Subject: Towed plough for burying telecom cable

We lay subsea telecom cable from our own ship and need a towed plough that buries it in the same pass. Trawls and anchors keep breaking cable that lies on the surface. We expect to order two a year.

It must bury at any depth from 1.5 m to 3 m, in water down to 2,000 m, with a rated tow of 100 t (981 kN). Our tow wire ends in a two-leg bridle with 120 t bow shackles. We need to steer it 10° to either side.

Cable runs from 17 to 150 mm in diameter, with repeaters up to 400 mm. Nothing may bend the cable below 1.5 m radius, even when it arrives 45° from above or 20° from the side. We must be able to put cable in and take it out on deck without cutting it.

The plough goes over the stern A-frame on its tow wire. Limits are 40 t in air, 9 m from its underside to the top of the shackles, and a berth of 17.5 by 6.5 m, including anything that swings out. The ship supplies 3 kV through a 45 mm armoured umbilical, with 15 kW for the machinery. Our operators must see the cable and read the tow force from the ship. If power or signal fails, nothing may drop or swing. Hydraulics are to follow ISO 4413.

This is a premium machine: a lost day at sea costs us more than better parts. The builder is a heavy plate-fabrication yard with a small machine shop. It handles plate up to 6 m long, and there is no money for casting or forging tooling. Parts that wear in the soil must be replaceable on deck.

The designer's answer:

**What the soil and the wire do**

The tow is 981 kN. I place the soil's drag about 1.5 m above the sole and the drawbar's pivot at 3.85 m. That pitches the nose down with 981 × 2.35 ≈ 2,300 kNm. Over the 8 m between heel and front skids this is 290 kN on the pair. The plough also weighs about 273 kN in the sea, so I design for 200 kN on each skid.

**Setting the depth**

I could hinge the share or raise the skids. A hinged share must hold 981 × (3.0 − 1.5) ≈ 1,500 kNm, which takes three 160 mm cylinders on 1.2 m levers. So the share is fixed, and two 1.9 m legs carry the skids. They swing from 43° below level to 17° above, which puts the soles 1.24 to 3.10 m above the heel.

A 160 mm bore at 210 bar pushes 422 kN. The worst position is the lowest: the cylinder's lever is 0.685 m there, giving 289 kNm against 200 × 1.9 × cos 43° = 278 kNm. That 4% is no margin on an estimated load, and the 200 kN holds only at full depth. At 1.5 m depth the drag acts 0.75 m lower and adds 981 × 0.75 / 16 ≈ 46 kN to each skid: 246 × 1.9 × cos 33° ≈ 392 kNm against only 422 × 0.79 ≈ 333 kNm. The hollow 100 mm rod buckles at about 1,270 kN over the full 2.69 m pin distance, three times the push. Nine of the eleven cylinders share this bore; the two that level the feet are 125 mm.

Two trailing stabilisers keep the plough upright on landing. Each presses about 422 × 0.73 / 3.9 ≈ 79 kN at its shoe, so they steady it but cannot carry it.

**Towing and steering**

Steered skids would rely on side grip, which soft mud does not give. The tow force is always there, so I steer with that. The drawbar ends in a yoke with an eye for each bridle leg, and two cylinders rock it 12° each way. Together they give about 500 kNm, equal to the full tow passing 0.5 m off centre. Putting the whole tow on one arm would take 1,600 kNm, so full angle at full tow is not assured.

While ploughing, the drawbar floats and the wire pulls through its pivot. The yoke's pull then lies 820 mm ahead of the middle of the steering pin's fork. With bush centres 522 mm apart, the front bush takes 954 × (820 + 261) / 522 ≈ 1,970 kN, or 45 MPa on 200 × 220 mm. Half that spacing would give nearly 80 MPa, hence the 764 mm fork.

The drawbar turns on two 140 mm load pins, 634 mm apart. With the tow 0.5 m off centre, one carries 490 + 500 / 0.634 ≈ 1,280 kN, so I buy pins rated 1,600 kN. They also report the tow force. Each tow eye is 100 mm thick; if one leg took everything, its net section would see 73 MPa.

In the A-frame the load line passes 95 mm ahead of the pivot: 314 × 0.095 = 30 kNm. A 5° swing adds 92 kNm. The drawbar cylinders hold about 230 kNm at their 250 bar relief, which leaves room for the drawbar's own weight. On deck a 70 mm bolt locks it.

**A way through for cable and repeater**

The share is two 25 mm S355 cheeks, 170 mm apart, so a 150 mm cable has 10 mm at each side. It slides down a stainless floor with a 2 m bend. A repeater will not fit that slot; it travels through the trough, 464 mm wide with at least 450 mm headroom, and down the back of the share. The mouth's roof keeps 1.5 m radius up to 54°, and its sides through 24°.

A hinged depressor, 150 mm wide, presses the cable into the trench under a belly of 1.5 m radius. Its valve holds only 8 bar, or 16 kN, which adds about 5 kN at the tail to the arm's own weight. A repeater should therefore be able to lift it.

**Loading without cutting**

Opening the trough from above would break the bridge that carries the skid outriggers across it. I open it from below. The trough floor is a door, held by three bolts and lowered by a self-locking screw jack. The share is welded to the port girder only; to starboard it hangs on two pins that draw back 205 mm. The cable rises through a 155 mm passage beside the cheek.

That passage leaves the pins bending across a gap. Half the share's moment over 810 mm, plus their part of the tow, gives about 950 kN each. On a 0.18 m arm that is 171 kNm, or 300 MPa in a 180 mm pin. Structural steel has too little margin, so they are tempered 42CrMo4, good for about 500 MPa at this diameter. At 1.5 m depth, with the drag 0.75 m lower, each pin takes about 1,390 kN: 251 kNm, or 438 MPa.

**Frame and wear parts**

The chassis is two box girders with 25 mm sides, 530 mm deep at the drawbar. With the legs level each carries 200 × 4.93 = 986 kNm there. Without the drawbar's ears the section modulus is about 3.7 × 10⁶ mm³, which gives 265 MPa. I estimate 275 MPa where the drawbar's ears blend in. S355 yields at 345 MPa, so 981 kN is a peak, not a steady pull.

At two a year everything structural is cut, rolled and welded plate or sawn section. Girder plates are spliced, with staggered joints, to stay under 6 m. Bosses and fork rings are bored in line after welding, and shims under the bush flanges take up what the weld moved. Apart from the drawbar's load pins, the main pivots have chromed 42CrMo4 pins in bronze bushes. Closed boxes have flooding holes, because 200 bar would crush them.

The cutting edge is four 450 HB knives of about 143 kg; one long knife would weigh 570 kg on a moving deck. Each is sawn and milled with a tang between the cheeks. A seat behind takes the thrust, and M20 screws only retain it. Knives and tooth cut 5 mm wider at each side than the steel behind them. The wear plates of prow and toe, if welded on, would have to be cut off at sea. So the prow's two lie on a steel angle welded to the cheeks, and the toe's on a 25 mm seat between them. M20 screws hold them from outside; the heaviest weighs about 65 kg.

**Power, oil and signals**

A bought oil-filled 15 kW motor drives a 35 cm³ pump. The motor's losses come on top of its load, so the pump's power control is set to 12 kW: about 30 l/min at 210 bar, 61 at low pressure. Three spring compensators hold 69 l for rods that displace about 50 l. The manifold is milled aluminium. Its valves and driver board stand in oil at sea pressure, while the controller and fibre multiplexer need a dry pod. The pod's 270 mm aluminium tube has a 222 mm bore at its seats and sees about 124 MPa at 2,000 m.

Every cylinder port has a holding valve, except the depressor's cap end. There the 8 bar valve lets the arm rise, and the holding valve at the rod end keeps it from dropping. When the supply stops, the valves centre, the drawbar leaves float and the accumulator dumps. Hoses follow the chassis in conduits and hang in loops at the pivots; most lines to port cross in a duct above the trough. Three cameras and two trailing tines watch the cable. Twenty-one anodes protect the steel.

**Building and servicing it**

The share is welded first, then neck, girders and outriggers, and the pivots are bored. The wear plates of toe and prow, knives, tooth, gate pins and door go on next. Links are built and bushed separately, then pinned on with their cylinders: depressor, skids, stabilisers and drawbar. Power pack and electronics cage follow, then the yoke, sensors and umbilical. Knives, tooth and the wear plates of prow and toe unscrew on deck, and two covers let the share be hosed out. The lowered skids stay 1.24 m above the heel, so on deck the plough can tip on people: it needs a wide, lashed cradle that leaves the starboard side open for loading cable and the tooth's two screws, under the heel, within reach. Cable is passed in beneath the raised depressor, which oil alone could let fall. At 38° up, a spare 70 mm cylinder pin from the deck box goes through the port fork plate and the arm's horn, and a keeper holds it. The arm's weight, about 18 kNm on 0.22 m, puts 82 kN on that pin, or 97 MPa over the 40 mm between the plates. Only oil holds up the starboard skid and stabiliser over the same cable, so each still needs a locking pin; their forks need more plate for its hole.

**Check against the request**

- Depth 1.5 to 3 m: the travel covers it, but 3 m is met in soft ground only. Below 2.64 m the skid brackets enter the soil, and from about 2.87 m the neck and the ends of the deck arms do too. A share 0.4 m taller lifts them clear; the legs, stabilisers and depressor must then reach lower, each leg takes 981 × 0.4 / 16 ≈ 25 kN more, and the shackles end at 8.5 m.
- Tow 981 kN: met only as a peak at full depth, with an estimated margin of 1.25 on yield; to be proof-loaded. At 1.5 m depth the frame's margin is only 345 × 986 / (275 × 246 × 4.62) ≈ 1.09, and the leg cylinders give only 333 of the 392 kNm needed: missed. The taller share also cuts the margin at full depth to 1.25 × 200 / 225 ≈ 1.11, and takes the gate pins to about 513 MPa at 1.5 m, past their 500. So full tow takes thicker girder sides, thicker gate pins and larger leg cylinders, to be worked out with that share. The drawbar bushes reach 97 MPa with the tow off centre, also to be tested.
- Steering 10°: the travel is 12°, but with the tow on one arm it is held only to 981 × 500 / 1,600 ≈ 307 kN: missed. The steering cylinders must be stronger, and so must all that passes their moment on to the share: the drawbar, its pins and bushes, the girders and the gate pins. One drawbar pin alone would carry 490 + 1,600 / 0.634 ≈ 3,010 kN.
- Cable, repeaters and bend radius: the clearances in the plough and the radii are met: a 170 mm slot for 150 mm cable, a 464 mm trough for 400 mm repeaters, and 1.5 m radius through 54° from above and 24° from the side, where 45° and 20° are asked. The knives cut only 270 mm wide, so a 400 mm repeater cannot sink into firm soil: missed. Knives and prow must cut wider than it, at more drag, but the prow must narrow again below the neck, or it shuts the passage for loading cable; its way under the depressor is to be tested with a dummy.
- Loading uncut: provided for, but the thickest cable has only 5 mm to spare, which weld distortion could use up; to be tested, along with its bend radius on the way over the cheek. Each gate pin takes 68 turns of a wrench.
- 2,000 m: to be tested. The pod's tube passes by calculation, with 124 MPa against a yield of about 240; its caps and the bought subsea units still have to be proved at that pressure.
- Mass 40 t: met as drawn, still to be worked out with the steel that the changes add. The specification is 32 t; my plate estimate is nearer 36 t, to be weighed. At 36 t the hanging load on the drawbar rises from 122 to about 137 kNm, still well under 230.
- Size: met. It is about 15.7 m long with the depressor raised, 5.7 m wide over the umbilical termination, and 8.1 m to the shackles with the yoke turned; the limits are 17.5, 6.5 and 9 m.
- Supply of 3 kV and 15 kW: the voltage is met. With the pump's power control at 12 kW, a motor that is 80% efficient draws 12 / 0.8 = 15 kW: provided for; the efficiency is to be checked with its maker.
- Sight of the cable and tow reading: provided for. What the three cameras show in stirred-up mud is to be tested. The load pins are fixed to the chassis, so their reading must be corrected for the drawbar's angle and calibrated.
- Safe on lost power or signal: provided for; to be tested on every joint.
- ISO 4413: the accumulator has isolator, relief, bleed, gauge and automatic dump; the whole system is to be audited.
- Plate under 6 m, no casting or forging tooling: met; the longest plate, the share's stainless cable floor, is about 5.7 m.
- Wear parts changed on deck: partly missed. Knives, tooth and the wear plates of prow and toe unscrew, but the soles are welded on. They need screwed-on plates, and the heel must be redrawn so that its plates don't stand lower than the tooth.
- Cost: not costed.

**It can tip on deck and tows too little**

None of the changes that are still needed is in the model that follows. They all hold up its release; the added steel must fit in the 4 t left.

design.py (build123d, millimetres) builds the pieces and their assembly, and ends with product, the parts list, where each made piece names the folder of its shop programs. Its other words: bodies: what moves as one, the first standing still; joins: how the copies of a body hold; joints: a tree, each at 0 in the pose drawn; stops: copies that meet at the end of a range; loops: pins that close a linkage; couples: gears, screws, belts and cables; cables: drawn only; order: each copy with the way it comes from, and how far; show: about six seconds of the product at work; stands: false if it is held, hung or bolted down; digs: goes into the ground; carries: the load of its use; yearly: how many are made in a year; spec: the ratings, loads, sizes and flows of such a product; drives: what moves each axis; tools: tool points with their payload. Part 1 of 7:

FILE: design.py
"""Towed subsea cable plough, 3 m burial, 100 t tow. X forward, Y to port, Z up from the sole of the heel."""
import functools
from collections import namedtuple
from math import asin, atan2, ceil, cos, degrees, dist, hypot, pi, radians, sin, tan

from build123d import *


# ---------------------------------------------------------------- sizes
SIDES = (-1, 1)  # starboard, port
THIN, LIGHT, PLATE, HEAVY = 12, 15, 20, 25  # plate thicknesses
SLIP, WINDOW_PLAY = 0.3, 3  # play of a turned spigot, and of a hollow section, in the cut hole that it is welded into
FORK = 464  # clear width of the trough, and of the forks of skids, stabilisers and depressor
EYE_FORK = 104  # clear width of a fork that takes a cylinder eye
FLOOD_HOLE = 40  # lets the sea into a closed box, which 200 bar would crush
FLOAT, EYE_FLOAT = 1, 0.45  # end play at each side of a pivot, and of a cylinder eye
SHIM = 2  # under each bush's flange; picked from 0 to 4 to suit the fork as it is welded

# Pivots: pin, its play, bush, bush length, boss, ring spigot, ring flange, keeper length, width, thickness, bolt, bolt along, bolt across
Pivot = namedtuple("Pivot", "pin play bush bush_l boss spigot flange keeper_l keeper_w keeper_t bolt along across")
MAIN = Pivot(100, 0.3, 120, 80, 180, 160, 240, 170, 65, 15, 16, 70, 55)
TOW = Pivot(140, 0.3, 160, 47, 240, 200, 290, 200, 75, 20, 20, 90, 65)
STEER = Pivot(200, 0.3, 225, 220, 290, 240, 292, 140, 60, 15, 16, 120, 48)
EYE = Pivot(70, 0.15, 80, 80, 120, 0, 0, 140, 52, 12, 12, 52, 45)
TRUNNION = Pivot(80, 0, 100, 55, 140, 0, 0, 0, 0, 0, 0, 0, 0)
RING_T, BUSH_FLANGE, PRESS, PIN_HEAD, PIN_TAIL, EYE_HOLE = 30, 10, 0.09, 15, 6, 70.4
NIPPLE, BUSH_SEAL = 10, (2, 8, 4)  # grease goes in at the middle of a boss and out under the lip in each bush
CLEARANCE = {3: 3.4, 4: 4.5, 5: 5.5, 6: 6.6, 8: 9, 10: 11, 12: 13.5, 16: 17.5, 20: 22, 24: 25}

# Share
SOLE_T, HEEL_HALF, HEEL_X0, HEEL_X1, KERB_TOP, DECK_TOP, DECK_X0 = 30, 420, 230, 5620, 200, 462, 3013
SLOT = 170  # between the cheeks, for cable up to 150
CHEEK_Y = SLOT / 2 + HEAVY
BACK_SLOPE, BACK_AT = 40, (1850, 1500)
THROAT_X, TROUGH_Z = 5450, 3150
KNIFE_X0, KNIFE_X1, KNIFE_TIP, KNIFE_Z0, KNIFE_H, KNIVES, KNIFE_BOLT_X, KNIFE_BOLT_Z = 4710, 4800, 4990, 700, 424, 4, 4755, (106, 318)
KNIFE_Z1, TOE_X, THROAT_SLOPE, PROW_W = KNIFE_Z0 + KNIVES * KNIFE_H + 2, 4980, 47, 190
RIB_W, LONG_RIB_W, RIB_PITCH, RIB_X0, RIBS, RIB_Z0, RIB_Z1, RIB_BELOW_BACK = 200, 250, 310, 1130, 12, 500, 2300, 150
HEEL_GUSSETS, SHARE_WEBS, SHARE_WEB_H = (700, 1280, 1860, 2440, 3020), (2700, 3550, 4400), 1350
TOOTH_TOP, TOOTH_BEVEL, SHANK_X, TOOTH_BOLTS = 30, 55, 5240, [(x, 0) for x in (5340, 5480)]
RAIL_W, RAIL_Z = 100, (600, 2280)
RELIEF = 5  # tooth, knives and prow cut this much wider, at each side, than the heel, ribs and rails behind them
Cover = namedtuple("Cover", "at d hole bolt_r bolts")
COVER, SLOT_COVER = Cover((4640, 2520), 230, 150, 97, 6), Cover((3670, 2750), 170, 90, 67, 4)
CHANNEL_KNEE, CHANNEL_R = 4570, 2000  # the cable's floor inside the share

# Chassis
GIRDER, BELLY_Z, TOP_Z, FORE_Z, NOSE_Z, NECK_Z = 120, 3120, 3650, 4020, 4320, 2900
INNER_Y, OUTER_Y = FORK / 2 + HEAVY, FORK / 2 + 2 * HEAVY + GIRDER  # outer faces of the two plates of a girder
NECK_X0, NECK_X1, MOUTH_X, NOSE_X, CHIN_Z = 3620, 5300, 10400, 11380, 2950
LOBE_X, LOBE_R, LOBE_HOLE = 5850, 150, (5680, 3010, 50)
SPLICES = {"flange": 7000, "inner": 7250, "outer": 7500}  # staggered butt welds between plates of stock length, ground flush
ARCH_WINDOWS, ARCH_SILL = ((4200, 120), (4810, 190), (5480, 130)), 3300
POD_X0, POD_X1, POD_Y, POD_Z, NECK_WEBS = 3750, 5250, 600, 3250, (4400, 4660, 4920, 5180)
TIES = ((5650, TOP_Z), (6750, TOP_Z), (7600, TOP_Z), (9500, FORE_Z))
DIAPHRAGMS, COPE = (5960, 6950, 7950), 25  # inside the girders
ANCHOR_BEAM_AT, ANCHOR_BEAM, CONDUIT, CONDUIT_L, CONDUITS_X, CONDUIT_Z = (5250, 3720), 120, 120, 750, (5450, 6400), {-1: 3600, 1: 3510}
MOUTH_R, ROOF_C, ROOF_ARCS, ROOF_TAIL, CURL_R, CURL = 1500, (10110, 5100), ((-6, 8), (13, 54)), 25, 100, 46
FLARE_ANGLE, FLARE_KNEE_X, MOUTH_POST, SILL_GAP = 24, 11070, 40, 10  # the flares turn through twice the steering angle; no cable is as thin as the gap
# A bight of cable is loaded from below, on deck: the trough's floor is a door, and on the starboard side the share hangs on two gate pins, which draw back.
# The cable comes up between the cheek and that girder, which is set back for it, and goes over the cheek under the raised depressor
PASSAGE, PASSAGE_Z, PASSAGE_KNEE, PASSAGE_SLOPE, PASSAGE_LEAN, PASSAGE_X0 = 155, 3260, (4078, 600), 20, 18, 3720
PASSAGE_Y = CHEEK_Y + HEAVY + PASSAGE
GATES_AT, GATE_NOSE, GATE_PIN, GATE_PLAY, GATE_SLEEVE, GATE_PROUD = ((4300, 3015), (5110, 3015)), 160, 180, 0.4, 230, 50
GATE_SCREW_X, GATE_SCREW_HOLE, GATE_NUT, GATE_NUT_BOLT, GATE_KEEPER_BOLTS = 170, 50, (50, 150, 20), 58, [(-45, 0), (45, 0)]
GATE_TRAVEL, GATE_PITCH, THIN_NUT = PASSAGE_Y - SLOT / 2, 3, 12
DOOR_HINGE, DOOR_LOCK, DOOR_EYE, DOOR_HALF, DOOR_SLOPE, DOOR_SWING = (200, 3165), (-295, 3075), 28, 218, 30, 80
DOOR_RIB_PITCH, DOOR_KEEL_X, DOOR_TUBE = 1908, 11000, 80
DOOR_RIBS = [6020 + k * DOOR_RIB_PITCH for k in range(3)]
JACK_X, JACK_BASE, JACK_PIN, JACK_EYE, JACK_TUBE, JACK_ROD, JACK_L = 8015, (1150, 3100), (0, 3020), 28, 60, 36, 700
LADDER_C, LADDER_R, LADDER_Y, LADDER_TUBE, RUNG_TUBE = (4900, 1850), 2130, (-650, -290), 50, 40
LADDER_FROM, LADDER_TO, RUNGS, STANDS, LADDER_FOOT_X = 136, (64, 88), (134, 125, 116, 107, 98, 90), (125, 107, 90), 5780
BEAM_X, BEAM_W, BEAM_H, DECK_Z = 8850, 400, 350, 3340  # outriggers
KNEE_T, KNEE_Y, KNEE_LAP, BRIDGE_Z, DUCT = 40, 650, 1050, 3600, (350, 100)  # they carry the outriggers over the trough
ARM_X, REAR_ARM_X, ARM_W, ARM_H, ARM_Y, REAR_ARM_Y = 7950, 7000, 200, 150, 1700, 1550
DECK_BOLTS_Y = (880, 1340, 1770)
ARM_END_X, ARM_END_W, ARM_END_Z, ARM_END_HOLES = 8020, 360, 2870, ((-70, 3265, FLOOD_HOLE), (-10, 3140, 70), (95, 2945, 50))  # inboard of the raised stabiliser
TRACK = 2175  # centre line of skids and stabilisers
SKID_W = 1050
ANODES, ANODE_D, ANODE_T = [6200 + 290 * k for k in range(6)], 160, 40  # under each girder
ANODE_AT = {"leg": (350, 0), "foot": (1200, 0), "stabiliser": (-2600, -1260), "drawbar": (1100, 0), "yoke": (560, 3200), "depressor": (3800, 4450)}  # one on each link

# Axes: place (x, z), angle as drawn (nose up), range (nose up)
DRAWBAR_AT, DRAWBAR_LEAN, DRAWBAR_RANGE = (6100, 3850), 12, (-75, 20)
STEER_W, STEER_RANGE = 2950, (-12, 12)
DEPRESSOR_AT, DEPRESSOR_RANGE = (3330, 4080), (-40, 0)
DEPRESSOR_LOCK, DEPRESSOR_LOCKED = (3273, 3867), -38  # on deck a spare cylinder pin goes through the port fork plate and the horn at this angle
LEG_AT, LEG_L, LEG_PITCH, LEG_RANGE = (9130, 2790), 1900, -18, (-25, 35)
FOOT_PITCH, FOOT_RANGE = -12.5, (-6, 44)  # with the leg as drawn; leg and cylinder keep the foot nearly parallel to itself
STABILISER_AT, STABILISER_PITCH, STABILISER_RANGE = (8860, 2790), {-1: 0, 1: -9}, (-40, 15)
TINES_AT, NOSE_HOLE, TINE_D, TINE_SWING = (10800, 3900), (11170, 4170), 20, 30
TINES = {-1: (508, 204, 240), 1: (975, 192, 220)}  # length, angles of elbow and finger; they trail, and a taut cable lifts them flush with the roof
SWIVEL_AT, SWIVEL_RANGE = (9110, 3745), (0, 100)

# Cylinder pins
DRAWBAR_BASE, CRANK_PIN, CRANK_BEAM_AT, CRANK_BEAM, DRAWBAR_RAM_Y = (7950, 3830), (-405, 597), (-595, 597), 180, OUTER_Y + HEAVY + EYE_FORK / 2
STEER_RAM_U, STEER_RAM_Y, STEER_TRUNNION_W, STEER_PIN_W = -255, 760, 2250, 2900
DEPRESSOR_TRUNNION, DEPRESSOR_ANCHOR = (4300, 4720), (5080, 3755)
LEG_BASE, LEG_PIN, FOOT_BASE, FOOT_PIN, RAM_OFFSET = (9130, 4080), (1720, 250), (9150, 3090), (120, 330), 110
STABILISER_BASE, STABILISER_STATION, STABILISER_PIN_H = (8530, 3470), 2130, 310

# Cylinders: bore, barrel, rod, head, gland thread, piston thread
Bore = namedtuple("Bore", "bore barrel rod head thread stud")
LARGE, SMALL = Bore(160, 190, 100, 216, 175, 64), Bore(125, 150, 80, 176, 140, 48)
BAR, DEPRESSOR_BAR, TOW_FORCE = 210, 8, 981000  # oil pressure, and that which shuts the depressor; rated tow in N
EYE_R, EYE_T, EYE_NECK, EYE_SEAT, EYE_SHOULDER = 90, 60, 140, 104.98, 96  # the seat is 105 M7
BEARING_D, BEARING_OUTER_W, BEARING_INNER_W, BEARING_FACE_D = 105, 40, 49, 78  # ISO 12240-1, series E, bore 70
CIRCLIP_T, CIRCLIP_GROOVE, EYE_SPACER_D = 4, (109, 4.15), 80  # DIN 472, bore 105
CAP_L, TAIL_L, CAP_SPIGOT, PISTON_L, PISTON_STUD, GLAND_SPIGOT, HEAD_LAP, HEAD_L, GLAND_FLANGE = 60, 300, 15, 80, 70, 50, 40, 65, 20
ROD_BORE, PISTON_BORE, PORT_THREAD, PORT_HOLE, PORT_IN, PROBE_THREAD, LEAD_THREAD = 34, 13, 22, 14, (30, 64), 18, 12
LEAD_IN, HEAD_RELIEF, STUD_PILOT, MAGNET, MAGNET_SEAT = (5, 9), (11, 24), 18, (33, 13.5, 13), 45  # the seals' cone in the barrel and on the rod: across, long; the magnet: across, bore, high
Boss = namedtuple("Boss", "d height hole spigot")  # welded on, to give a fitting's face seal a flat seat
PORT_BOSS, LEAD_BOSS = Boss(40, 22, 25, 6), Boss(26, 20, 14, 16)
TRUNNION_W, TRUNNION_H, TRUNNION_L, TRUNNION_BACK, SOCKET_DEPTH, TRUNNION_PRESS = 350, 250, 140, 185, 72, 0.08

# Drawbar and yoke, in the drawbar's frame
COLUMN_Y, COLUMN_FOOT_W, COLUMN_TOP_W, COLUMN_LIP = INNER_Y + GIRDER / 2, 480, 3180, 12
COLUMN_REAR, COLUMN_FRONT = [(-760, COLUMN_FOOT_W), (-460, 2500, 600)], [(-130, COLUMN_FOOT_W), (-20, 2250, 600), (240, 2650, 400)]
COLUMN_EYE_R, COLUMN_HAUNCH, DOUBLER_TOP_W, DOUBLER_HEEL = 170, (-65, 1300, 1500), 1050, (-570, 255, 30)
YOKE_REAR_U, STEER_FORK, YOKE_FRONT_T = -487, 764, 50  # the long fork spreads the tow's moment on the steering pin
FLANK = 240  # how far the outer wall of an arm leans in toward its top
FLANK_HOLES = ((420, 30, 40), (600, -20, 40), (330, -160, 70))
SHIELD_HOLES = ((-410, 3370, 70), (410, 3370, 70), (0, 2620, 70))
YOKE_TOP, YOKE_ARM_W, YOKE_HALF, YOKE_THROAT, YOKE_TIP_U, YOKE_TIP_Y, TOW_EYE, TOW_Y = 3470, 2990, 1430, 1000, 620, (1470, 1860), (790, 3260), 1620
SHIELD_OFF, SHIELD_HALF, SHIELD_TIP = 130, 520, 2520
LOCK_EYE, LOCK_Y, BUFFER_D, BUFFER_T = (-985, 995), 200, 380, 120
# On deck a bolt is shot through both plates of the port girder and the upright drawbar between them
DECK_LOCK, LOCK_TRAVEL, LOCK_STEM, LOCK_GUIDE_D, LOCK_GUIDE_END, LOCK_HANDLE = (-350, 200), GIRDER + HEAVY, 49.5, 100, 40, (12, 120)
LOCK_HOLE = (*DECK_LOCK, EYE.pin + 2)
TOW_HOLE, SHACKLE_BOLT, SHACKLE_JAW, SHACKLE_BAR, SHACKLE_L = 100, 95, 110, 90, 380

# Depressor
BLADE_GAP, BLADE_TAIL, BLADE_KNEE, BLADE_HEAD, HORN_TOP = 120, (-130, 130), (1780, 1670), (3130, 4150), 4325
BLADE_BELLY = [(-130, 80), (650, 80, 1500), (2450, 1590, 1500), (3440, 3720)]
HORN_SPACERS, BLADE_HOLE = ((3130, 3790), (3240, 3560)), (2970, 2885, 50)
GUARD_TUBE, GUARD_X, GUARD_Y, GUARD_TOP, GUARD_FOOT_Z, GUARD_SEAT, GUARD_CAMERA_X = 80, (2365, 3280), 415, 5120, 4190, 2570, 65

# Skids and stabilisers, each about its own pivot
LEG_HALF, LEG_DEPTH, LEG_END_R, LEG_BULKHEADS = 200, 200, 120, (1440, 1740)
FOOT_SOLE = [(-1640, -250), (2075, -250, 500), (2770, 275)]
FOOT_DECK, FOOT_SLOT_X, FOOT_KEEL_X, FOOT_BULKHEADS = -125, -100, (-1400, 1880), (220, 730)
SKI_LINE = [(0, 0), (-1450, -830, 1500), (-3880, -1740, 1000), (-4830, -1220)]
SKI_DEPTH, SKI_START, SKI_NECK, SKI_TAPER, SKI_LUG_HALF = 200, 140, 220, (380, 1500), 280
SKI_SLOTS = ((620, 85), (1000, 85), (1270, 330), (2020, 330), (2500, 330), (3450, 330))
SKI_FIN = ((-4330, -1830), (-3900, -1860))

# Cages
CAGE_X, CAGE_Y, CAGE_TOP, CAGE_TUBE, CAGE_BAY, FLOOR_T, SLAT_TUBE = (7680, 9260), (-1900, -760), 4290, 80, 8240, 10, 40
RACK_X, RACK_Y, RACK_FLOOR, RACK_TOP, RACK_TUBE, RACK_ARM = (3920, 4980), (920, 1350), 3900, 5150, 40, 120
BASKET_X, BASKET_Y, BASKET_TOP, BASKET_LEAN, BASKET_TUBE, BASKET_RINGS = (10660, 11200), 350, 5760, 13, 70, (4800, 5220)
BASKET_FLATS, FLAT = (10780, 10920, 11060), (50, 10)
HOOD_X, HOOD_Y, HOOD_W, HOOD_TOP, HOOD_T, HOOD_R, HOOD_FLANGE, HOOD_FRAME_X = (6800, 8400), 1130, 700, 4200, 4, 240, 110, 9010
HOOD_STRAP_X, RACK_RAIL_Z, RACK_MULLION_X = 7350, 4500, 4560

# Rails and lashing eyes
FENDER_AT, FENDER_Y, SIDE_RAIL_AT, SIDE_RAIL_Y = ((7100, 3170), (6990, 4130), (6720, 4130), (6640, 3480)), -625, ((6560, 3335), (7780, 3190)), -490
HANDLE_W, HANDLE_H = 360, 120
PAD_EYES = {"girder": 7880, "skid bracket": (9017, 3447), "depressor": 1700, "stabiliser": (930, 230)}
TAIL_EYE = 1365

# Power pack and electronics
MOTOR_X, MOTOR_L, MOTOR_D, MOTOR_Z, MOTOR_FEET = 7800, 850, 380, 230, [(x, y) for x in (-700, -150) for y in (-220, 220)]
PUMP_PILOT, PUMP_BOLTS = 101.6, 146  # SAE B two-bolt flange
PUMP_D, PUMP_L, PUMP_PORT_Y, CHECK_L, SAFETY_BLOCK = 165, 240, 40, 70, (90, 90, 130)
FILTERS_AT, COMPENSATORS_AT, RACK_COMPENSATOR_X, TRANSFORMER_X = ((8620, 965), (8890, 1060)), ((9010, -1590), (8660, 1240)), 4780, 4270
SMALL_COMPENSATORS_AT = {"motor": (8200, 1360), "valve box": (9060, -970)}
ACCUMULATOR_AT, ACCUMULATOR_PITCH, ACCUMULATOR_L, ACCUMULATOR_D, ACCUMULATOR_BOLTS = (4450, 3960), 37, 1050, 200, (-250, 250)
ACCUMULATOR_NECK = -ACCUMULATOR_L / 2 - 60
MANIFOLD_AT, MANIFOLD, VALVES, VALVE_PITCH, VALVE_H, REGULATOR_H = (8490, -1250), (580, 340, 108), 10, 50, 50, 40
WORK_PORT, WORK_STEP, GALLERY_PORT, GALLERY_Y, GALLERY_DEPTH, PORT_DEPTHS, PORT_TILT = 14, 55, 27, 22, 80, {"A": 44, "B": 18}, 10
SPOT_FACES, SPOT_DEPTH = {WORK_PORT: 24, GALLERY_PORT: 40}, 1  # for the face seals of ISO 9974
VALVE_BOX, VALVE_BOX_WALL, GASKET_T, LID_T = (520, 270, 180), 10, 2, 20
VALVE_SCREWS = ((0, 0), (40.5, -0.75), (40.5, 31.75), (0, 31))  # ISO 4401-03
VALVE_PORTS = {"P": (21.5, 25.9), "A": (12.7, 15.5), "B": (30.2, 15.5), "T": (21.5, 5.1)}
POD_AT, POD_D, POD_BORE, POD_L, POD_CAP_D, POD_CAP_T, POD_SPIGOT, POD_SCREW_R = (7945, -1330, 179), 270, 220, 640, 290, 45, 40, 123.5
SADDLE_W, SADDLE_T, SADDLE_Y, SADDLE_BOLT, SADDLE_GAP = 360, 60, 220, 158, 2
JUNCTION_AT, EARTH_STUD_L = (8520, -1680), 30
CONTROLLER, DRIVER, BOARD_T, BOARD_INSET, SPACER_L = (160, 120), (200, 110), 1.6, 5, 10
TERMINALS = {"converter": (-64, -51), "serial": (-19, -51), "sensors": (41, -51), "loads": (50, -20), "lamps": (-40, 51), "valves": (10, 51), "cameras": (50, 51)}  # on the controller board
DRIVER_INLET, FLOAT_TERMINAL, COIL_TERMINALS, STROKE_TERMINALS = (-82, -46), (-78, 46), [(x, 46) for x in (-42, 8, 58)], [(x, -46) for x in (-26, 20, 66)]
TERMINAL_PITCH, TERMINAL_H = 3.5, 11
TRAY, TRAY_Z, TRAY_T, MODULE_FLANGE = (540, 170), -50, 6, 4
UMBILICAL_Y, UMBILICAL_DROOP, UMBILICAL_D = -2860, 26, 45
SWIVEL_L, AXLE_COLLAR, SWIVEL_STOP, STOP_L, STOP_REACH = 220, 25, 50, 80, 150
TERMINATION_L, ELEMENT_L, ELEMENT_D, ELEMENTS, SLEEVE_L = 600, 170, 260, 12, 440
UMBILICAL_KNEE, UMBILICAL_TAIL = 4120, [(15500, 1990, 3000), (16750, 2090, 2000), (17250, 2300)]
FLOATS_AT, FLOAT_D, FLOAT_DROP = (1740, 850), 440, 280  # along the second and third straight of the umbilical

STEEL, WEAR, STAINLESS, BRONZE, ALLOY, ALUMINIUM = "structural steel S355", "wear steel 450 HB", "stainless steel 316", "phosphor bronze", "alloy steel 42CrMo4", "aluminium 6061-T6"
WHITE, BLACK, GREY, SOIL, BLUE, BRIGHT = "white paint", "black paint", "#7d8084 paint", "#3b3f45 paint", "#1552a8 paint", "stainless steel"


# ---------------------------------------------------------------- outlines and stock shapes
About = namedtuple("About", "x y r")  # an outline runs round this centre; a plain (x, y, r) is a corner with that radius
PIECES, MAKERS = {}, {}


def piece(**facts):
    """Enters a make_ function in the parts list under its name."""
    def enter(make):
        title = make.__name__[5:].replace("_", " ").capitalize()
        PIECES[title] = facts if "bought" in facts else {"folder": make.__name__[5:], **facts}
        MAKERS[title] = functools.cache(make)
        MAKERS[title].title = title
        return MAKERS[title]
    return enter


def made(material=STEEL, finish=WHITE, **more):
    return piece(material=material, finish=finish, **more)


def bought(name, **more):
    return piece(bought=name, **more)


def thread(male, d, pitch, start, end):
    return {"male": male, "d": d, "pitch": pitch, "from": list(start), "to": list(end)}


def polar(centre, r, angle):
    return centre[0] + r * cos(radians(angle)), centre[1] + r * sin(radians(angle))


def heading(p, q):
    return degrees(atan2(q[1] - p[1], q[0] - p[0]))


def turned(point, angle, centre=(0, 0)):
    return polar(centre, dist(centre, point), heading(centre, point) + angle)


def carried(origin, pitch, point):
    x, z = turned(point, pitch)
    return origin[0] + x, origin[1] + z


def circles(points):
    """The centre and radius of each corner; a left turn is positive."""
    count = len(points)
    winding = 1 if sum(p[0] * q[1] - q[0] * p[1] for p, q in zip(points, [*points[1:], points[0]])) > 0 else -1
    found = []
    for k, p in enumerate(points):
        if isinstance(p, About):
            found.append((p.x, p.y, p.r * winding))
        elif len(p) == 2:
            found.append((*p, 0))
        else:
            way = heading(points[k - 1], p)
            turn = (heading(p, points[(k + 1) % count]) - way + 180) % 360 - 180
            r = p[2] if turn > 0 else -p[2]
            found.append((*polar(p, r / cos(radians(turn / 2)), way + 90 + turn / 2), r))
    return found


def tangent(a, b):
    """The straight from one corner circle to the next: start, end, heading."""
    way = heading(a, b) - degrees(asin((b[2] - a[2]) / dist(a[:2], b[:2])))
    return polar(a, a[2], way - 90), polar(b, b[2], way - 90), way


def face_round(corners):
    straights = [tangent(a, b) for a, b in zip(corners, [*corners[1:], corners[0]])]
    with BuildSketch() as sketch:
        with BuildLine():
            for (start, end, way), (onward, _, _) in zip(straights, [*straights[1:], straights[0]]):
                Line(start, end)
                if dist(end, onward) > 1e-6:
                    TangentArc(end, onward, tangent=polar((0, 0), 1, way))
        make_face()
    return sketch.sketch


def outline(*points):
    return face_round(circles(points))


def beside(path, left):
    """The corner circles of an open path, shifted to its left."""
    corners = circles(path)
    first, last = polar(path[0], left, heading(path[0], path[1]) + 90), polar(path[-1], left, heading(path[-2], path[-1]) + 90)
    return [(*first, 0), *[(x, y, r - left) for x, y, r in corners[1:-1]], (*last, 0)]


def band(path, left0, left1):
    return face_round(beside(path, left0) + [(x, y, -r) for x, y, r in reversed(beside(path, left1))])


def rectangle(x0, x1, y0, y1, r=0):
    return outline(*[(x, y, r) if r else (x, y) for x, y in ((x0, y0), (x1, y0), (x1, y1), (x0, y1))])


def disc(x, y, d):
    return Pos(x, y) * Circle(d / 2, mode=Mode.PRIVATE)


def oval(x, y, length, width, angle=0):
    return Pos(x, y) * SlotOverall(length, width, rotation=angle, mode=Mode.PRIVATE)


def symmetric(*half):
    """An outline from its half at positive x."""
    return outline(*half, *[type(p)(-p[0], *p[1:]) if isinstance(p, About) else (-p[0], *p[1:]) for p in reversed(half) if p[0]])


def plate(plane, t, *faces, holes=(), windows=()):
    """A cut plate, half of its thickness to each side of the plane."""
    with BuildPart() as part:
        with BuildSketch(plane):
            for face in faces:
                add(face)
            for window in windows:
                add(window, mode=Mode.SUBTRACT)
            for x, y, d in holes:
                with Locations((x, y)):
                    Circle(d / 2, mode=Mode.SUBTRACT)
        extrude(amount=t / 2, both=True)
    return part.part


side_plate, flat_plate, cross_plate = (functools.partial(plate, plane) for plane in (Plane.XZ, Plane.XY, Plane.YZ))
Strip = namedtuple("Strip", "path left0 left1 width")  # a rolled plate: it lies between two offsets from a path in XZ


def rolled(strip, cuts=()):
    """cuts: (plane, faces) of what is cut square through a flat of the strip."""
    with BuildPart() as part:
        with BuildSketch(Plane.XZ):
            add(band(strip.path, strip.left0, strip.left1))
        extrude(amount=strip.width / 2, both=True)
        for plane, faces in cuts:
            with BuildSketch(plane):
                for face in faces:
                    add(face)
            extrude(amount=abs(strip.left1 - strip.left0), both=True, mode=Mode.SUBTRACT)
    return part.part


def flat_of(strip, k):
    """The middle plane of the strip's flat that follows corner k: x along it from that corner, y across."""
    way = heading(strip.path[k], strip.path[k + 1])
    x, z = polar(strip.path[k], (strip.left0 + strip.left1) / 2, way + 90)
    along = Vector(cos(radians(way)), 0, sin(radians(way)))
    return Plane((x, 0, z), along, along.cross(Vector(0, 1, 0)))


def bar(w, length, wall=0, h=None, mitres=(0, 0), holes=()):
    """A sawn bar or hollow section along Z; hollow ones get a flooding hole. holes: (x, z, d) in the +Y wall."""
    h, over = h or w, 2 * w
    with BuildPart() as part:
        with BuildSketch(Plane.XY.offset(-over)):
            if wall:
                RectangleRounded(w, h, 2 * wall)
                RectangleRounded(w - 2 * wall, h - 2 * wall, wall, mode=Mode.SUBTRACT)
            else:
                Rectangle(w, h)
        extrude(amount=length + 2 * over)
        for z, mitre, keep in zip((0, length), mitres, (Keep.TOP, Keep.BOTTOM)):
            split(bisect_by=Plane((0, 0, z), z_dir=(-tan(radians(mitre)), 0, 1)), keep=keep)
        for x, z, d in [*holes, (0, length / 2, 10.5)] if wall else ():
            with Locations(Plane((x, h / 2, z), z_dir=(0, 1, 0))):
                Hole(d / 2, wall + 1)
    return part.part


Bent = namedtuple("Bent", "corners r d wall", defaults=(0,))  # a bent rod or tube: the corners of its middle line, and their radius


def bent(way):
    with BuildPart() as part:
        with BuildLine() as line:
            here, *corners = map(Vector, way.corners)
            for corner, onward in zip(corners, corners[1:]):
                coming, going = (corner - here).normalized(), (onward - corner).normalized()
                back = way.r * tan(radians(coming.get_angle(going)) / 2)
                Line(here, corner - back * coming)
                here = TangentArc(corner - back * coming, corner + back * going, tangent=coming) @ 1
            Line(here, corners[-1])
        with BuildSketch(Plane(way.corners[0], z_dir=corners[0] - Vector(way.corners[0]))):
            Circle(way.d / 2)
            if way.wall:
                Circle(way.d / 2 - way.wall, mode=Mode.SUBTRACT)
        sweep(path=line.wire())
    return part.part


def spun(*rows, bores=()):
    """A turned piece about Z from rows (diameter, z) round its half section. bores: (mouth, way in, diameter, depth)."""
    with BuildPart() as part:
        with BuildSketch(Plane.XZ):
            add(outline(*[(d / 2, z) for d, z in rows]))
        revolve(axis=Axis.Z)
        for mouth, way, d, depth in bores:
            with BuildSketch(Plane(mouth, z_dir=way)):
                Circle(d / 2)
            extrude(amount=depth, mode=Mode.SUBTRACT)
    return part.part


def ring(d, bore, z0, z1, bores=()):
    return spun((bore, z0), (d, z0), (d, z1), (bore, z1), bores=bores)


def keeper_bolts(pivot):
    return [(pivot.along, side * pivot.across) for side in SIDES]


def eye_holes(at, keeper):
    """The hole for a cylinder pin, and the tapped holes of its keeper on the side that the angle names."""
    return [(*at, EYE_HOLE), *[(*polar(at, hypot(*bolt), keeper + heading((0, 0), bolt)), EYE.bolt) for bolt in keeper_bolts(EYE)]]


def back_z(x):
    return BACK_AT[1] + (x - BACK_AT[0]) * tan(radians(BACK_SLOPE))


def back_x(z):
    return BACK_AT[0] + (z - BACK_AT[1]) / tan(radians(BACK_SLOPE))


# ---------------------------------------------------------------- share and heel
BACK_KNEE = (back_x(TROUGH_Z), TROUGH_Z, MOUTH_R)
TOE_SLOPE, TOE_L = heading((TOE_X, KNIFE_Z0), (HEEL_X1, KERB_TOP)), dist((TOE_X, KNIFE_Z0), (HEEL_X1, KERB_TOP))
KERB_Y = HEEL_HALF - PLATE
DECK_SLOPE, DECK_W = heading((CHEEK_Y, DECK_TOP), (KERB_Y, KERB_TOP)), dist((CHEEK_Y, DECK_TOP), (KERB_Y, KERB_TOP))
NECK_DECK_SLOPE = 30  # it starts on the cheek's curve, above the seabed
NECK_DECK_KNEE = (BACK_KNEE[0] + MOUTH_R * (tan(radians(BACK_SLOPE / 2)) - tan(radians(NECK_DECK_SLOPE / 2))), TROUGH_Z, MOUTH_R)
NECK_DECK = Strip([polar(NECK_DECK_KNEE, -MOUTH_R * tan(radians(NECK_DECK_SLOPE / 2)) - PLATE, NECK_DECK_SLOPE), NECK_DECK_KNEE, (THROAT_X, TROUGH_Z)], -PLATE, 0, FORK / 2 - CHEEK_Y)
CHANNEL_END = SOLE_T + THIN * cos(radians(BACK_SLOPE))
CHANNEL = Strip([(CHANNEL_KNEE - (TROUGH_Z - CHANNEL_END) / tan(radians(BACK_SLOPE)), CHANNEL_END), (CHANNEL_KNEE, TROUGH_Z, CHANNEL_R), (THROAT_X, TROUGH_Z)], -THIN, 0, SLOT)
THROAT_AT, THROAT_L = (KNIFE_X1, KNIFE_Z1), (THROAT_X - KNIFE_X1) / cos(radians(THROAT_SLOPE))
PROW_H = CHEEK_Y + hypot(PLATE, PLATE)  # from the throat to the ridge of its two plates, which meet square
PROW_SEAT, PROW_BOLTS = (120, 810), [(x, 110) for x in (200, 465, 730)]  # up the throat; the bolts also from the ridge
TOE_SEAT, TOE_BOLTS = (20, 700), [(x, y) for x in (80, 340, 600) for y in (-50, 50)]  # down the toe
KNIFE_BOLTS = [(KNIFE_BOLT_X, KNIFE_Z0 + 1 + k * KNIFE_H + z) for k in range(KNIVES) for z in KNIFE_BOLT_Z]
KNIFE_T, KNIFE_W, KNIFE_EDGE, KNIFE_SHOULDER, KNIFE_HEEL = SLOT - 0.4, 2 * (CHEEK_Y + PLATE + RELIEF), 4, KNIFE_X1 + 1, KNIFE_X1 + 15
TOOTH_W, TOOTH_H, SHANK = 2 * (HEEL_HALF + RELIEF), KERB_TOP, SLOT - 1
TOOTH_L = TOOTH_TOP + TOOTH_H / 2 * tan(radians(TOOTH_BEVEL))
SINK_D = 40


def cover_bolts(cover):
    return [polar((0, 0), cover.bolt_r, 360 * k / cover.bolts) for k in range(cover.bolts)]


def cover_plate(cover):
    return flat_plate(FLOOR_T, disc(0, 0, cover.d), holes=spread((0, 0), cover_bolts(cover), CLEARANCE[12]))


@made(finish=SOIL)
def make_heel_sole():
    with BuildPart() as part:
        with BuildSketch():
            add(rectangle(HEEL_X0, HEEL_X1, -HEEL_HALF, HEEL_HALF))
        extrude(amount=SOLE_T)
        with Locations(*[Plane((x, y, 0), z_dir=(0, 0, -1)) for x, y in TOOTH_BOLTS]):
            CounterSinkHole(CLEARANCE[20] / 2, SINK_D / 2, counter_sink_angle=90)
    return part.part


@made(STAINLESS, BRIGHT)
def make_heel_lip():  # the cable leaves over it
    return spun((0, -CHEEK_Y), (SOLE_T, -CHEEK_Y), (SOLE_T, CHEEK_Y), (0, CHEEK_Y))


def cheek_plate(side, *holes):
    body = outline((HEEL_X0, SOLE_T), (HEEL_X1 - PLATE, SOLE_T), (HEEL_X1 - PLATE, KERB_TOP + PLATE * tan(radians(-TOE_SLOPE))), (TOE_X, KNIFE_Z0), (KNIFE_X1, KNIFE_Z0),
                   THROAT_AT, polar(THROAT_AT, THROAT_L, THROAT_SLOPE), (THROAT_X, TROUGH_Z), BACK_KNEE, (HEEL_X0, back_z(HEEL_X0)))
    with BuildPart() as part:
        add(side_plate(HEAVY, body, holes=holes))
        with Locations(*[Plane((x, side * HEAVY / 2, z), z_dir=(0, side, 0)) for x, z in KNIFE_BOLTS]):
            CounterSinkHole(CLEARANCE[20] / 2, SINK_D / 2, counter_sink_angle=90)
    return part.part


@made()
def make_share_cheek():
    return cheek_plate(1)


@made()
def make_gate_cheek():
    hand_holes = [hole for cover in (COVER, SLOT_COVER) for hole in ((*cover.at, cover.hole), *spread(cover.at, cover_bolts(cover), 12))]
    return cheek_plate(-1, *[(*at, GATE_NOSE) for at in GATES_AT], *hand_holes)


@made()
def make_gate_doubler():
    top = TROUGH_Z - GATES_AT[0][1] - 10
    return side_plate(HEAVY, symmetric((150, -165, 140), (150, top, 60)), holes=[(0, 0, GATE_NOSE)])


@made()
def make_share_cover():  # over the hole through which the share is hosed out
    return cover_plate(COVER)


@made()
def make_slot_cover():  # and over that for the cable's slot
    return cover_plate(SLOT_COVER)


@made()
def make_share_web():
    return cross_plate(PLATE, rectangle(-SLOT / 2, SLOT / 2, 0, SHARE_WEB_H), holes=[(0, z, 80) for z in (200, SHARE_WEB_H - 200)])


@made()
def make_knife_seat():  # takes the soil's thrust off the knife bolts; welded from behind
    return cross_plate(HEAVY, rectangle(-SLOT / 2, SLOT / 2, KNIFE_Z0, KNIFE_Z1))


@made(STAINLESS, BRIGHT)
def make_channel_floor():
    return rolled(CHANNEL)


@made()
def make_throat_strip():
    return flat_plate(PLATE, rectangle(5, round(THROAT_L) - 5, -SLOT / 2, SLOT / 2))


def prow_plate(start, outside):
    """X runs up the throat and Y from the ridge to the cheek. Its foot is level over the knife, and its head plumb behind the door."""
    rise = tan(radians(THROAT_SLOPE))
    edges = [(y, PROW_H - y * cos(radians(45))) for y in (start, PROW_W)]
    with BuildPart() as part:
        add(flat_plate(PLATE, outline(*[(ceil(out / rise), y) for y, out in edges], *[(int(THROAT_L - out * rise), y) for y, out in reversed(edges)])))
        with Locations(*[Plane((x, y, outside * PLATE / 2), z_dir=(0, 0, outside)) for x, y in PROW_BOLTS]):
            CounterSinkHole(CLEARANCE[20] / 2, SINK_D / 2, counter_sink_angle=90)
    return part.part


@made(WEAR)
def make_wide_prow_plate():  # the prow carries the knives' edge on up to the seabed
    return prow_plate(0, 1)


@made(WEAR)
def make_narrow_prow_plate():
    return prow_plate(PLATE, -1)


@made()
def make_prow_seat():  # sawn from rolled angle and trimmed to the cheeks' edges; X runs up the throat and Z in from the ridge
    root, lean = hypot(PLATE, PLATE), cos(radians(45))
    with BuildPart() as part:
        add(Pos(sum(PROW_SEAT) / 2, 0, 0) * cross_plate(PROW_SEAT[1] - PROW_SEAT[0], symmetric((0, root), (CHEEK_Y, PROW_H), (CHEEK_Y - root, PROW_H), (0, 2 * root))))
        with Locations(*[Plane((x, s * (y - PLATE) * lean, (y + PLATE) * lean), z_dir=(0, s, -1)) for x, y in PROW_BOLTS for s in SIDES]):
            Hole(20 / 2, PLATE + 1)
    return part.part


@made(finish=SOIL)
def make_share_rail():  # flat on the cheek, inside the knives' cut
    return bar(RAIL_W, 5 * int((RAIL_Z[1] - RAIL_Z[0]) / sin(radians(BACK_SLOPE)) / 5), h=PLATE)


@made()
def make_neck_deck():  # from the port cheek to its girder
    return rolled(NECK_DECK)


def rib_size(k):
    """Length on the middle line and mitre of the k-th rib from the tail."""
    top = back_z(RIB_X0 + k * RIB_PITCH) - RIB_BELOW_BACK
    return (5 * round((top - RIB_Z0) / 5), BACK_SLOPE) if top < RIB_Z1 else (RIB_Z1 - RIB_Z0, 0)


def rib(k):
    length, mitre = rib_size(k)
    return bar(RIB_W if mitre else LONG_RIB_W, length, h=PLATE, mitres=(0, mitre))


@made(finish=SOIL)
def make_rib_a():
    return rib(0)


@made(finish=SOIL)
def make_rib_b():
    return rib(1)


@made(finish=SOIL)
def make_rib_c():
    return rib(2)


@made(finish=SOIL)
def make_rib_d():
    return rib(3)


@made(finish=SOIL)
def make_rib_e():
    return rib(4)


@made(finish=SOIL)
def make_rib_f():
    return rib(5)


@made(finish=SOIL)
def make_long_rib():
    return rib(RIBS - 1)


@made(finish=SOIL)
def make_heel_kerb():
    return side_plate(PLATE, rectangle(HEEL_X0, HEEL_X1 - PLATE, SOLE_T, KERB_TOP))


@made(finish=SOIL)
def make_heel_gusset():
    return cross_plate(LIGHT, outline((CHEEK_Y, SOLE_T), (KERB_Y, SOLE_T), (KERB_Y, KERB_TOP), (CHEEK_Y, DECK_TOP)), holes=[(200, 110, FLOOD_HOLE)])


@made(finish=SOIL)
def make_heel_liner():
    return side_plate(THIN, rectangle(LIGHT / 2 + 1, HEEL_GUSSETS[1] - HEEL_GUSSETS[0] - LIGHT / 2 - 1, SOLE_T, RIB_Z0 - 10))


@made(finish=SOIL)
def make_heel_end():
    return cross_plate(PLATE, outline((CHEEK_Y, SOLE_T), (KERB_Y, SOLE_T), (KERB_Y, KERB_TOP), (CHEEK_Y, back_z(HEEL_X0))))


@made(finish=SOIL)
def make_heel_deck():
    top_x = TOE_X + (KNIFE_Z0 - DECK_TOP) / tan(radians(-TOE_SLOPE))
    return flat_plate(LIGHT, outline((DECK_X0, 0), (top_x - PLATE, 0), (HEEL_X1 - 2 * PLATE, DECK_W), (DECK_X0, DECK_W)))


@made(finish=SOIL)
def make_heel_nose():
    return cross_plate(PLATE, rectangle(SLOT / 2, HEEL_HALF, SOLE_T, KERB_TOP))


@made()
def make_socket_roof():  # over the tooth's shank
    return flat_plate(HEAVY, rectangle(SHANK_X - 60, HEEL_X1 - 2 * PLATE, -SLOT / 2, SLOT / 2))


@made(WEAR, SOIL)
def make_toe_plate():
    waist = (KNIFE_Z0 - DECK_TOP) / sin(radians(-TOE_SLOPE))
    with BuildPart() as part:
        add(flat_plate(HEAVY, outline((15, -KNIFE_W / 2), (waist - 30, -KNIFE_W / 2), (TOE_L - 15, -HEEL_HALF), (TOE_L - 15, HEEL_HALF), (waist - 30, KNIFE_W / 2), (15, KNIFE_W / 2))))
        with Locations(*[Plane((x, y, HEAVY / 2), z_dir=(0, 0, 1)) for x, y in TOE_BOLTS]):
            CounterSinkHole(CLEARANCE[20] / 2, SINK_D / 2, counter_sink_angle=90)
    return part.part


@made()
def make_toe_seat():  # between the cheeks; the toe plate is screwed to it
    return flat_plate(HEAVY, rectangle(*TOE_SEAT, -SLOT / 2, SLOT / 2), holes=[(*at, 20) for at in TOE_BOLTS])


@made(WEAR, SOIL)
def make_knife():
    with BuildPart() as part:
        with BuildSketch():
            half = [(KNIFE_TIP, KNIFE_EDGE / 2), (KNIFE_HEEL, KNIFE_W / 2), (KNIFE_SHOULDER, KNIFE_W / 2), (KNIFE_SHOULDER, KNIFE_T / 2), (KNIFE_X0, KNIFE_T / 2)]
            add(outline(*half, *[(x, -y) for x, y in reversed(half)]))
        extrude(amount=KNIFE_H - 1)
        with Locations(*[Plane((KNIFE_BOLT_X, s * KNIFE_T / 2, z), z_dir=(0, s, 0)) for z in KNIFE_BOLT_Z for s in SIDES]):
            Hole(20 / 2, 50)
    return part.part


@made(WEAR, SOIL)
def make_tooth():  # its weld to the shank lies in a chamfer and is dressed flush
    return side_plate(TOOTH_W, outline((0, 0), (2 * TOOTH_L - TOOTH_TOP, 0), (TOOTH_TOP, TOOTH_H), (0, TOOTH_H)))


@made(WEAR, "steel")
def make_tooth_shank():  # it bears in a socket between the cheeks, and the screws only keep it there
    with BuildPart() as part:
        with Locations((SHANK_X, 0, 0)):
            Box(HEEL_X1 - SHANK_X, SHANK, SHANK, align=(Align.MIN, Align.CENTER, Align.MIN))
        with Locations(*[Plane((x, y, 0), z_dir=(0, 0, -1)) for x, y in TOOTH_BOLTS]):
            Hole(20 / 2, 45)
    return part.part


# ---------------------------------------------------------------- chassis
ARCH = [(NECK_X0, TROUGH_Z), (NECK_X0 + (TOP_Z - TROUGH_Z) / tan(radians(BACK_SLOPE)), TOP_Z, 1850), (8250, TOP_Z, 250), (8550, FORE_Z, 250)]
BELLY = [(NECK_X1, NECK_Z), (5650, BELLY_Z, 1000)]
AFT_FLANGE = Strip([*ARCH[:2], (SPLICES["flange"], TOP_Z)], -2 * PLATE - 5, -5, GIRDER)
FORE_FLANGE = Strip([(SPLICES["flange"], TOP_Z), *ARCH[2:], (10100, FORE_Z)], -HEAVY - 5, -5, GIRDER)
BELLY_FLANGE = Strip([*BELLY, (MOUTH_X, BELLY_Z)], 0, PLATE, GIRDER)
BELLY_C, BELLY_R = circles(BELLY_FLANGE.path)[1][:2], BELLY[1][2]
PASSAGE_FOOT = polar(BELLY_C, BELLY_R, 90 + PASSAGE_LEAN)  # the passage's front leans back, square to the belly
PASSAGE_TOP = [(PASSAGE_KNEE[0], PASSAGE_Z, PASSAGE_KNEE[1]), (*polar(PASSAGE_FOOT, (PASSAGE_Z - PASSAGE_FOOT[1]) / cos(radians(PASSAGE_LEAN)), 90 + PASSAGE_LEAN), 3 * PLATE)]
PASSAGE_START = polar(PASSAGE_TOP[0], (PASSAGE_X0 - PASSAGE_KNEE[0]) / cos(radians(PASSAGE_SLOPE)), PASSAGE_SLOPE)
PASSAGE_ROOF = Strip([PASSAGE_START, *PASSAGE_TOP, polar(PASSAGE_FOOT, PLATE, 90 + PASSAGE_LEAN)], 0, PLATE, GIRDER)
PASSAGE_CUT = outline(polar(PASSAGE_START, -700, PASSAGE_SLOPE), *PASSAGE_TOP, polar(PASSAGE_FOOT, -300, 90 + PASSAGE_LEAN))
PASSAGE_NOTCH = COLUMN_Y - PASSAGE_Y - HEAVY  # the starboard belly flange's edge beside the passage's wall
MOUTH_FLOOR = Strip([(MOUTH_X, TROUGH_Z), (11180, TROUGH_Z, MOUTH_R), polar((11180, TROUGH_Z), 200, -12)], -THIN, 0, SLOT)
MOUTH_SILL = Strip([(MOUTH_X + 4, TROUGH_Z), *MOUTH_FLOOR.path[1:]], -THIN, 0, OUTER_Y - HEAVY - SLOT / 2 - SILL_GAP)
FLARE_REACH = (OUTER_Y - HEAVY - FORK / 2 - THIN * cos(radians(FLARE_ANGLE))) / sin(radians(FLARE_ANGLE))
FLARE_PATH = [(MOUTH_X, FORK / 2), (FLARE_KNEE_X, FORK / 2, MOUTH_R), polar((FLARE_KNEE_X, FORK / 2), FLARE_REACH, FLARE_ANGLE)]  # in plan
DOOR_L, DOOR_RISE = (MOUTH_X - THROAT_X - 6) / 2, (DOOR_HALF - SLOT / 2) * tan(radians(DOOR_SLOPE))
DOOR = Strip([(-DOOR_HALF, DOOR_RISE), (-SLOT / 2, 0, 20), (SLOT / 2, 0, 20), (DOOR_HALF, DOOR_RISE)], -FLOOR_T, 0, DOOR_L)
KNEES_X = [BEAM_X + s * (BEAM_W + KNEE_T) / 2 for s in SIDES]
BRIDGE_TOP, BOND_AT = FORE_Z - 5, (600, 3560)
EAR_FOOT = [(700, -50), (700, 0), About(640, 500, -500)]  # blended into the girder where it bends most
DRAWBAR_EAR = Pos(DRAWBAR_AT[0], TOP_Z) * symmetric(*EAR_FOOT, About(0, DRAWBAR_AT[1] - TOP_Z, 175))
TINE_SCREWS = [polar((0, 0), 58, angle) for angle in (90, 210, 330)]
BEAM_L = TRACK + FORK / 2 - OUTER_Y
DECK_HOLES = [(0, y - OUTER_Y, 12) for y in DECK_BOLTS_Y]
KEEPERS = {"anchor": 90, "drawbar base": -60, "leg base": 90, "foot base": 70, "stabiliser base": 100}


def roof_arc(start, end):
    """The path of a roof plate that turns from one slope to another, as far as its corner."""
    return [polar(polar(ROOF_C, MOUTH_R, start - 90), -ROOF_TAIL, start), (*polar(ROOF_C, MOUTH_R / cos(radians(end - start) / 2), (start + end) / 2 - 90), MOUTH_R)]


def past_roof(slope, by):
    return polar(polar(ROOF_C, MOUTH_R, slope - 90), by, slope)


CURL_LEG = ROOF_TAIL + CURL_R * tan(radians(CURL / 2))
CURL_AT = past_roof(ROOF_ARCS[1][1], CURL_LEG)
TROUGH_ROOF = Strip([*roof_arc(*ROOF_ARCS[0]), past_roof(ROOF_ARCS[0][1], ROOF_TAIL)], 0, THIN, FORK)
MOUTH_ROOF = Strip([*roof_arc(*ROOF_ARCS[1]), (*CURL_AT, CURL_R + THIN), polar(CURL_AT, CURL_LEG, ROOF_ARCS[1][1] + CURL)], 0, THIN, 2 * (OUTER_Y - HEAVY))
GATE_WINDOWS = [face for x, z in GATES_AT for face in (disc(x, z, GATE_SLEEVE + SLIP), rectangle(x - 75, x + 75, NECK_Z - 10, z))]  # open below: the sleeves lie on the floor
GATE_SCREW_HOLES = [(x - GATE_SCREW_X, z, GATE_SCREW_HOLE) for x, z in GATES_AT]
GATE_NUT_BOLTS = [(0, s * GATE_NUT_BOLT) for s in SIDES]
LOCK_AT = carried(DRAWBAR_AT, DRAWBAR_LEAN, DECK_LOCK)
LOCK_EAR = outline((LOCK_AT[0] - 230, TOP_Z - 50), (DRAWBAR_AT[0], TOP_Z - 50), (DRAWBAR_AT[0], LOCK_AT[1]), About(*LOCK_AT, 90))


def aft_of(x):
    return outline((NECK_X0, NECK_Z), *BELLY, (x, BELLY_Z), (x, TOP_Z), *ARCH[1::-1])


def fore_of(x, *nose):
    return outline((x, BELLY_Z), *nose, *ARCH[:1:-1], (x, TOP_Z))


def aft_outer_side(ears, windows, holes):
    arches = [outline((x - r - 5, ARCH_SILL, 10), (x + r + 5, ARCH_SILL, 10), (x + r, ARCH_SILL + r, 0.85 * r), (x - r, ARCH_SILL + r, 0.85 * r)) for x, r in ARCH_WINDOWS]
    lobe = outline((NECK_X1, NECK_Z), (LOBE_X, NECK_Z, LOBE_R), (LOBE_X, ARCH_SILL), (NECK_X1, ARCH_SILL))
    return side_plate(HEAVY, aft_of(SPLICES["outer"]), DRAWBAR_EAR, lobe, *ears, windows=[*arches, oval(6230, 3270, 220, 70), *windows], holes=[(*DRAWBAR_AT, TOW.spigot + SLIP), (6480, 3270, 70), LOBE_HOLE, *holes])


@made()
def make_aft_outer_side():
    return aft_outer_side([LOCK_EAR], [], [(*LOCK_AT, EYE_HOLE)])


@made()
def make_gate_outer_side():
    return aft_outer_side([], GATE_WINDOWS, GATE_SCREW_HOLES)


@made()
def make_fore_outer_side():
    body = fore_of(SPLICES["outer"], (MOUTH_X + 100, BELLY_Z, 250), (NOSE_X, CHIN_Z, 60), (NOSE_X, NOSE_Z), (10620, NOSE_Z), (10150, FORE_Z, 250))
    return side_plate(HEAVY, body, holes=[(*TINES_AT, 50), *spread(TINES_AT, TINE_SCREWS, 10), (*NOSE_HOLE, 110)])


def aft_inner_side(ears, windows, holes):
    tower = outline((NECK_X0, NECK_Z), (4000, 3350), About(*DEPRESSOR_AT, 165), (3200, 3350, 150))
    anchor = outline((DEPRESSOR_ANCHOR[0] - 260, TOP_Z - 50), (ANCHOR_BEAM_AT[0] + 190, TOP_Z - 50), (ANCHOR_BEAM_AT[0] + 70, ANCHOR_BEAM_AT[1] + 70), About(*DEPRESSOR_ANCHOR, 100))
    return side_plate(HEAVY, aft_of(SPLICES["inner"]), tower, anchor, DRAWBAR_EAR, *ears, windows=windows,
                      holes=[(*DRAWBAR_AT, TOW.spigot + SLIP), (*DEPRESSOR_AT, MAIN.spigot + SLIP), *eye_holes(DEPRESSOR_ANCHOR, KEEPERS["anchor"]), *holes])


@made()
def make_aft_inner_side():
    return aft_inner_side([LOCK_EAR], [], [(*LOCK_AT, EYE_HOLE), *eye_holes(DEPRESSOR_LOCK, -90)])


@made()
def make_gate_inner_side():
    return aft_inner_side([], [PASSAGE_CUT], [])

@made()
def make_passage_wall():  # what is cut out of the inner side, set back
    body = aft_of(SPLICES["inner"]) & PASSAGE_CUT & rectangle(PASSAGE_X0, LOBE_X, NECK_Z, TOP_Z)
    return side_plate(HEAVY, body, windows=GATE_WINDOWS)


@made()
def make_passage_roof():  # ties that wall to both sides of the girder
    return rolled(PASSAGE_ROOF)


@made()
def make_fore_inner_side():
    return side_plate(HEAVY, fore_of(SPLICES["inner"], (MOUTH_X, BELLY_Z), (MOUTH_X, FORE_Z)))


@made()
def make_aft_flange():
    return rolled(AFT_FLANGE)


@made()
def make_fore_flange():
    return rolled(FORE_FLANGE)


@made()
def make_belly_flange():
    return rolled(BELLY_FLANGE, [(flat_of(BELLY_FLANGE, 1), [disc(x - BELLY[1][0], 0, 16) for x in ANODES])])


@made()
def make_gate_belly_flange():  # notched for the cable's passage
    whole = make_belly_flange()
    with BuildPart() as part:
        add(whole)
        with BuildSketch(Plane.XZ.offset(-PASSAGE_NOTCH)):
            add(PASSAGE_CUT)
        extrude(amount=GIRDER, dir=(0, 1, 0), mode=Mode.SUBTRACT)
    return part.part


def diaphragm(top, z=BELLY_Z + PLATE):
    """Its corners are cut away for the flange welds and the sea."""
    y = GIRDER / 2
    return cross_plate(HEAVY, symmetric((y - COPE, z), (y, z + COPE), (y, top - COPE), (y - COPE, top)))


@made()
def make_girder_diaphragm():
    return diaphragm(TOP_Z - 50)


@made()
def make_tall_diaphragm():
    return diaphragm(FORE_Z - 40)


@made()
def make_girder_stiffener():  # in line with the bridge's lower plate
    return flat_plate(HEAVY, rectangle(KNEES_X[0] + HEAVY / 2, KNEES_X[1] - HEAVY / 2, -GIRDER / 2, GIRDER / 2))


@made()
def make_bridge_web():
    return cross_plate(HEAVY, rectangle(-FORK / 2, FORK / 2, BRIDGE_Z, BRIDGE_TOP), holes=[(0, (BRIDGE_Z + BRIDGE_TOP) / 2, 120)])


@made()
def make_bridge_plate():
    return flat_plate(HEAVY, rectangle(KNEES_X[0] + HEAVY / 2, KNEES_X[1] - HEAVY / 2, -FORK / 2, FORK / 2))


@made()
def make_outrigger_knee():
    low, high = DECK_Z - BEAM_H + 2 * PLATE, DECK_Z - 2 * PLATE
    body = outline((OUTER_Y, low), (KNEE_LAP, low, 60), (KNEE_LAP, high, 60), (KNEE_Y, high, 60), (KNEE_Y, BRIDGE_Z + 60, 100), (OUTER_Y + 50, BRIDGE_TOP), (OUTER_Y, BRIDGE_TOP))
    return cross_plate(KNEE_T, body, holes=[(*BOND_AT, 12)])


@made()
def make_cross_duct():
    return bar(DUCT[0], 2 * OUTER_Y, 6, DUCT[1])


@made()
def make_anchor_beam():
    return bar(ANCHOR_BEAM, FORK, THIN)


@made()
def make_anchor_lug():
    x, z, half = *ANCHOR_BEAM_AT, ANCHOR_BEAM / 2
    return side_plate(HEAVY, outline((x - half, z - half + 10), (x - half, z + half), (x + half - 25, z + half), (x + half - 25, z + half + 20), About(*DEPRESSOR_ANCHOR, 95)), holes=[(*DEPRESSOR_ANCHOR, EYE_HOLE)])


@made()
def make_conduit():
    return bar(CONDUIT, CONDUIT_L, 4)


@made(STAINLESS, BRIGHT)
def make_trough_floor():  # its flanks lead the cable to the middle, into the share's slot
    return rolled(DOOR)


@made()
def make_door_rib():  # shut, it bears under the starboard girder; open, on the port one
    def under(y):
        return y, TROUGH_Z + (abs(y) - SLOT / 2) * tan(radians(DOOR_SLOPE)) - FLOOR_T / cos(radians(DOOR_SLOPE))

    fold, tip, stop = SLOT / 2 + FLOOR_T * tan(radians(DOOR_SLOPE / 2)), DOOR_LOCK[0] - 45, turned((FORK / 2, BELLY_Z), -DOOR_SWING, DOOR_HINGE)
    lower_edge = tangent((*stop, 0), (*DOOR_HINGE, DOOR_EYE))[2]
    body = outline(About(*DOOR_HINGE, DOOR_EYE), under(170), under(fold), under(-fold), under(-200), (-200, BELLY_Z), (tip, BELLY_Z), (tip, DOOR_LOCK[1] - 40, 20), polar(stop, -280, lower_edge))
    return cross_plate(PLATE, body, holes=[(*DOOR_HINGE, CLEARANCE[24]), (*DOOR_LOCK, 21)])


@made()
def make_door_keel():  # under the bellmouth floor
    x, z = DOOR_RIBS[-1] + PLATE / 2, TROUGH_Z - FLOOR_T
    return side_plate(PLATE, outline((x, z), (x, z - 60), (MOUTH_X, z - 90), (DOOR_KEEL_X, z - 30), (DOOR_KEEL_X, TROUGH_Z - THIN), (MOUTH_X, TROUGH_Z - THIN), (MOUTH_X - 20, z)))


@made()
def make_door_tube():  # carries the jack's torque from rib to rib
    return bar(DOOR_TUBE, DOOR_RIB_PITCH - PLATE, 4)


@made()
def make_door_lever():
    y, z = DOOR_TUBE / 2 - 8, TROUGH_Z - FLOOR_T - DOOR_TUBE
    return cross_plate(HEAVY, outline((-y, z), About(*JACK_PIN, y - 1), (y, z)), holes=[(*JACK_PIN, 20)])


@made()
def make_jack_lug():  # under the port deck arm
    return cross_plate(HEAVY, outline((JACK_BASE[0] - 80, DECK_Z - ARM_H), About(*JACK_BASE, 35), (JACK_BASE[0] + 80, DECK_Z - ARM_H)), holes=[(*JACK_BASE, 20)])


# The jack lowers, lifts and holds the door, whose weight puts 4.5 kN on it. Z runs from its base pin to its rod pin
DOOR_JACK = "sealed worm screw jack 10 kN, stroke 300, self-locking, grease-filled, with two bronze-bushed eyes and a hexagon for a wrench"
JACK_SPAN, JACK_STROKE, JACK_NUT, JACK_GUIDE = dist(JACK_BASE, JACK_PIN), 300, (48, 60), 100
JACK_TRAVEL = JACK_SPAN - dist(JACK_BASE, turned(JACK_PIN, DOOR_SWING, DOOR_HINGE))


def jack_eye(z, neck):
    return side_plate(PLATE, outline(About(0, z, JACK_EYE), (JACK_ROD / 2 - 4, neck), (4 - JACK_ROD / 2, neck)), holes=[(0, z, 24.2)])
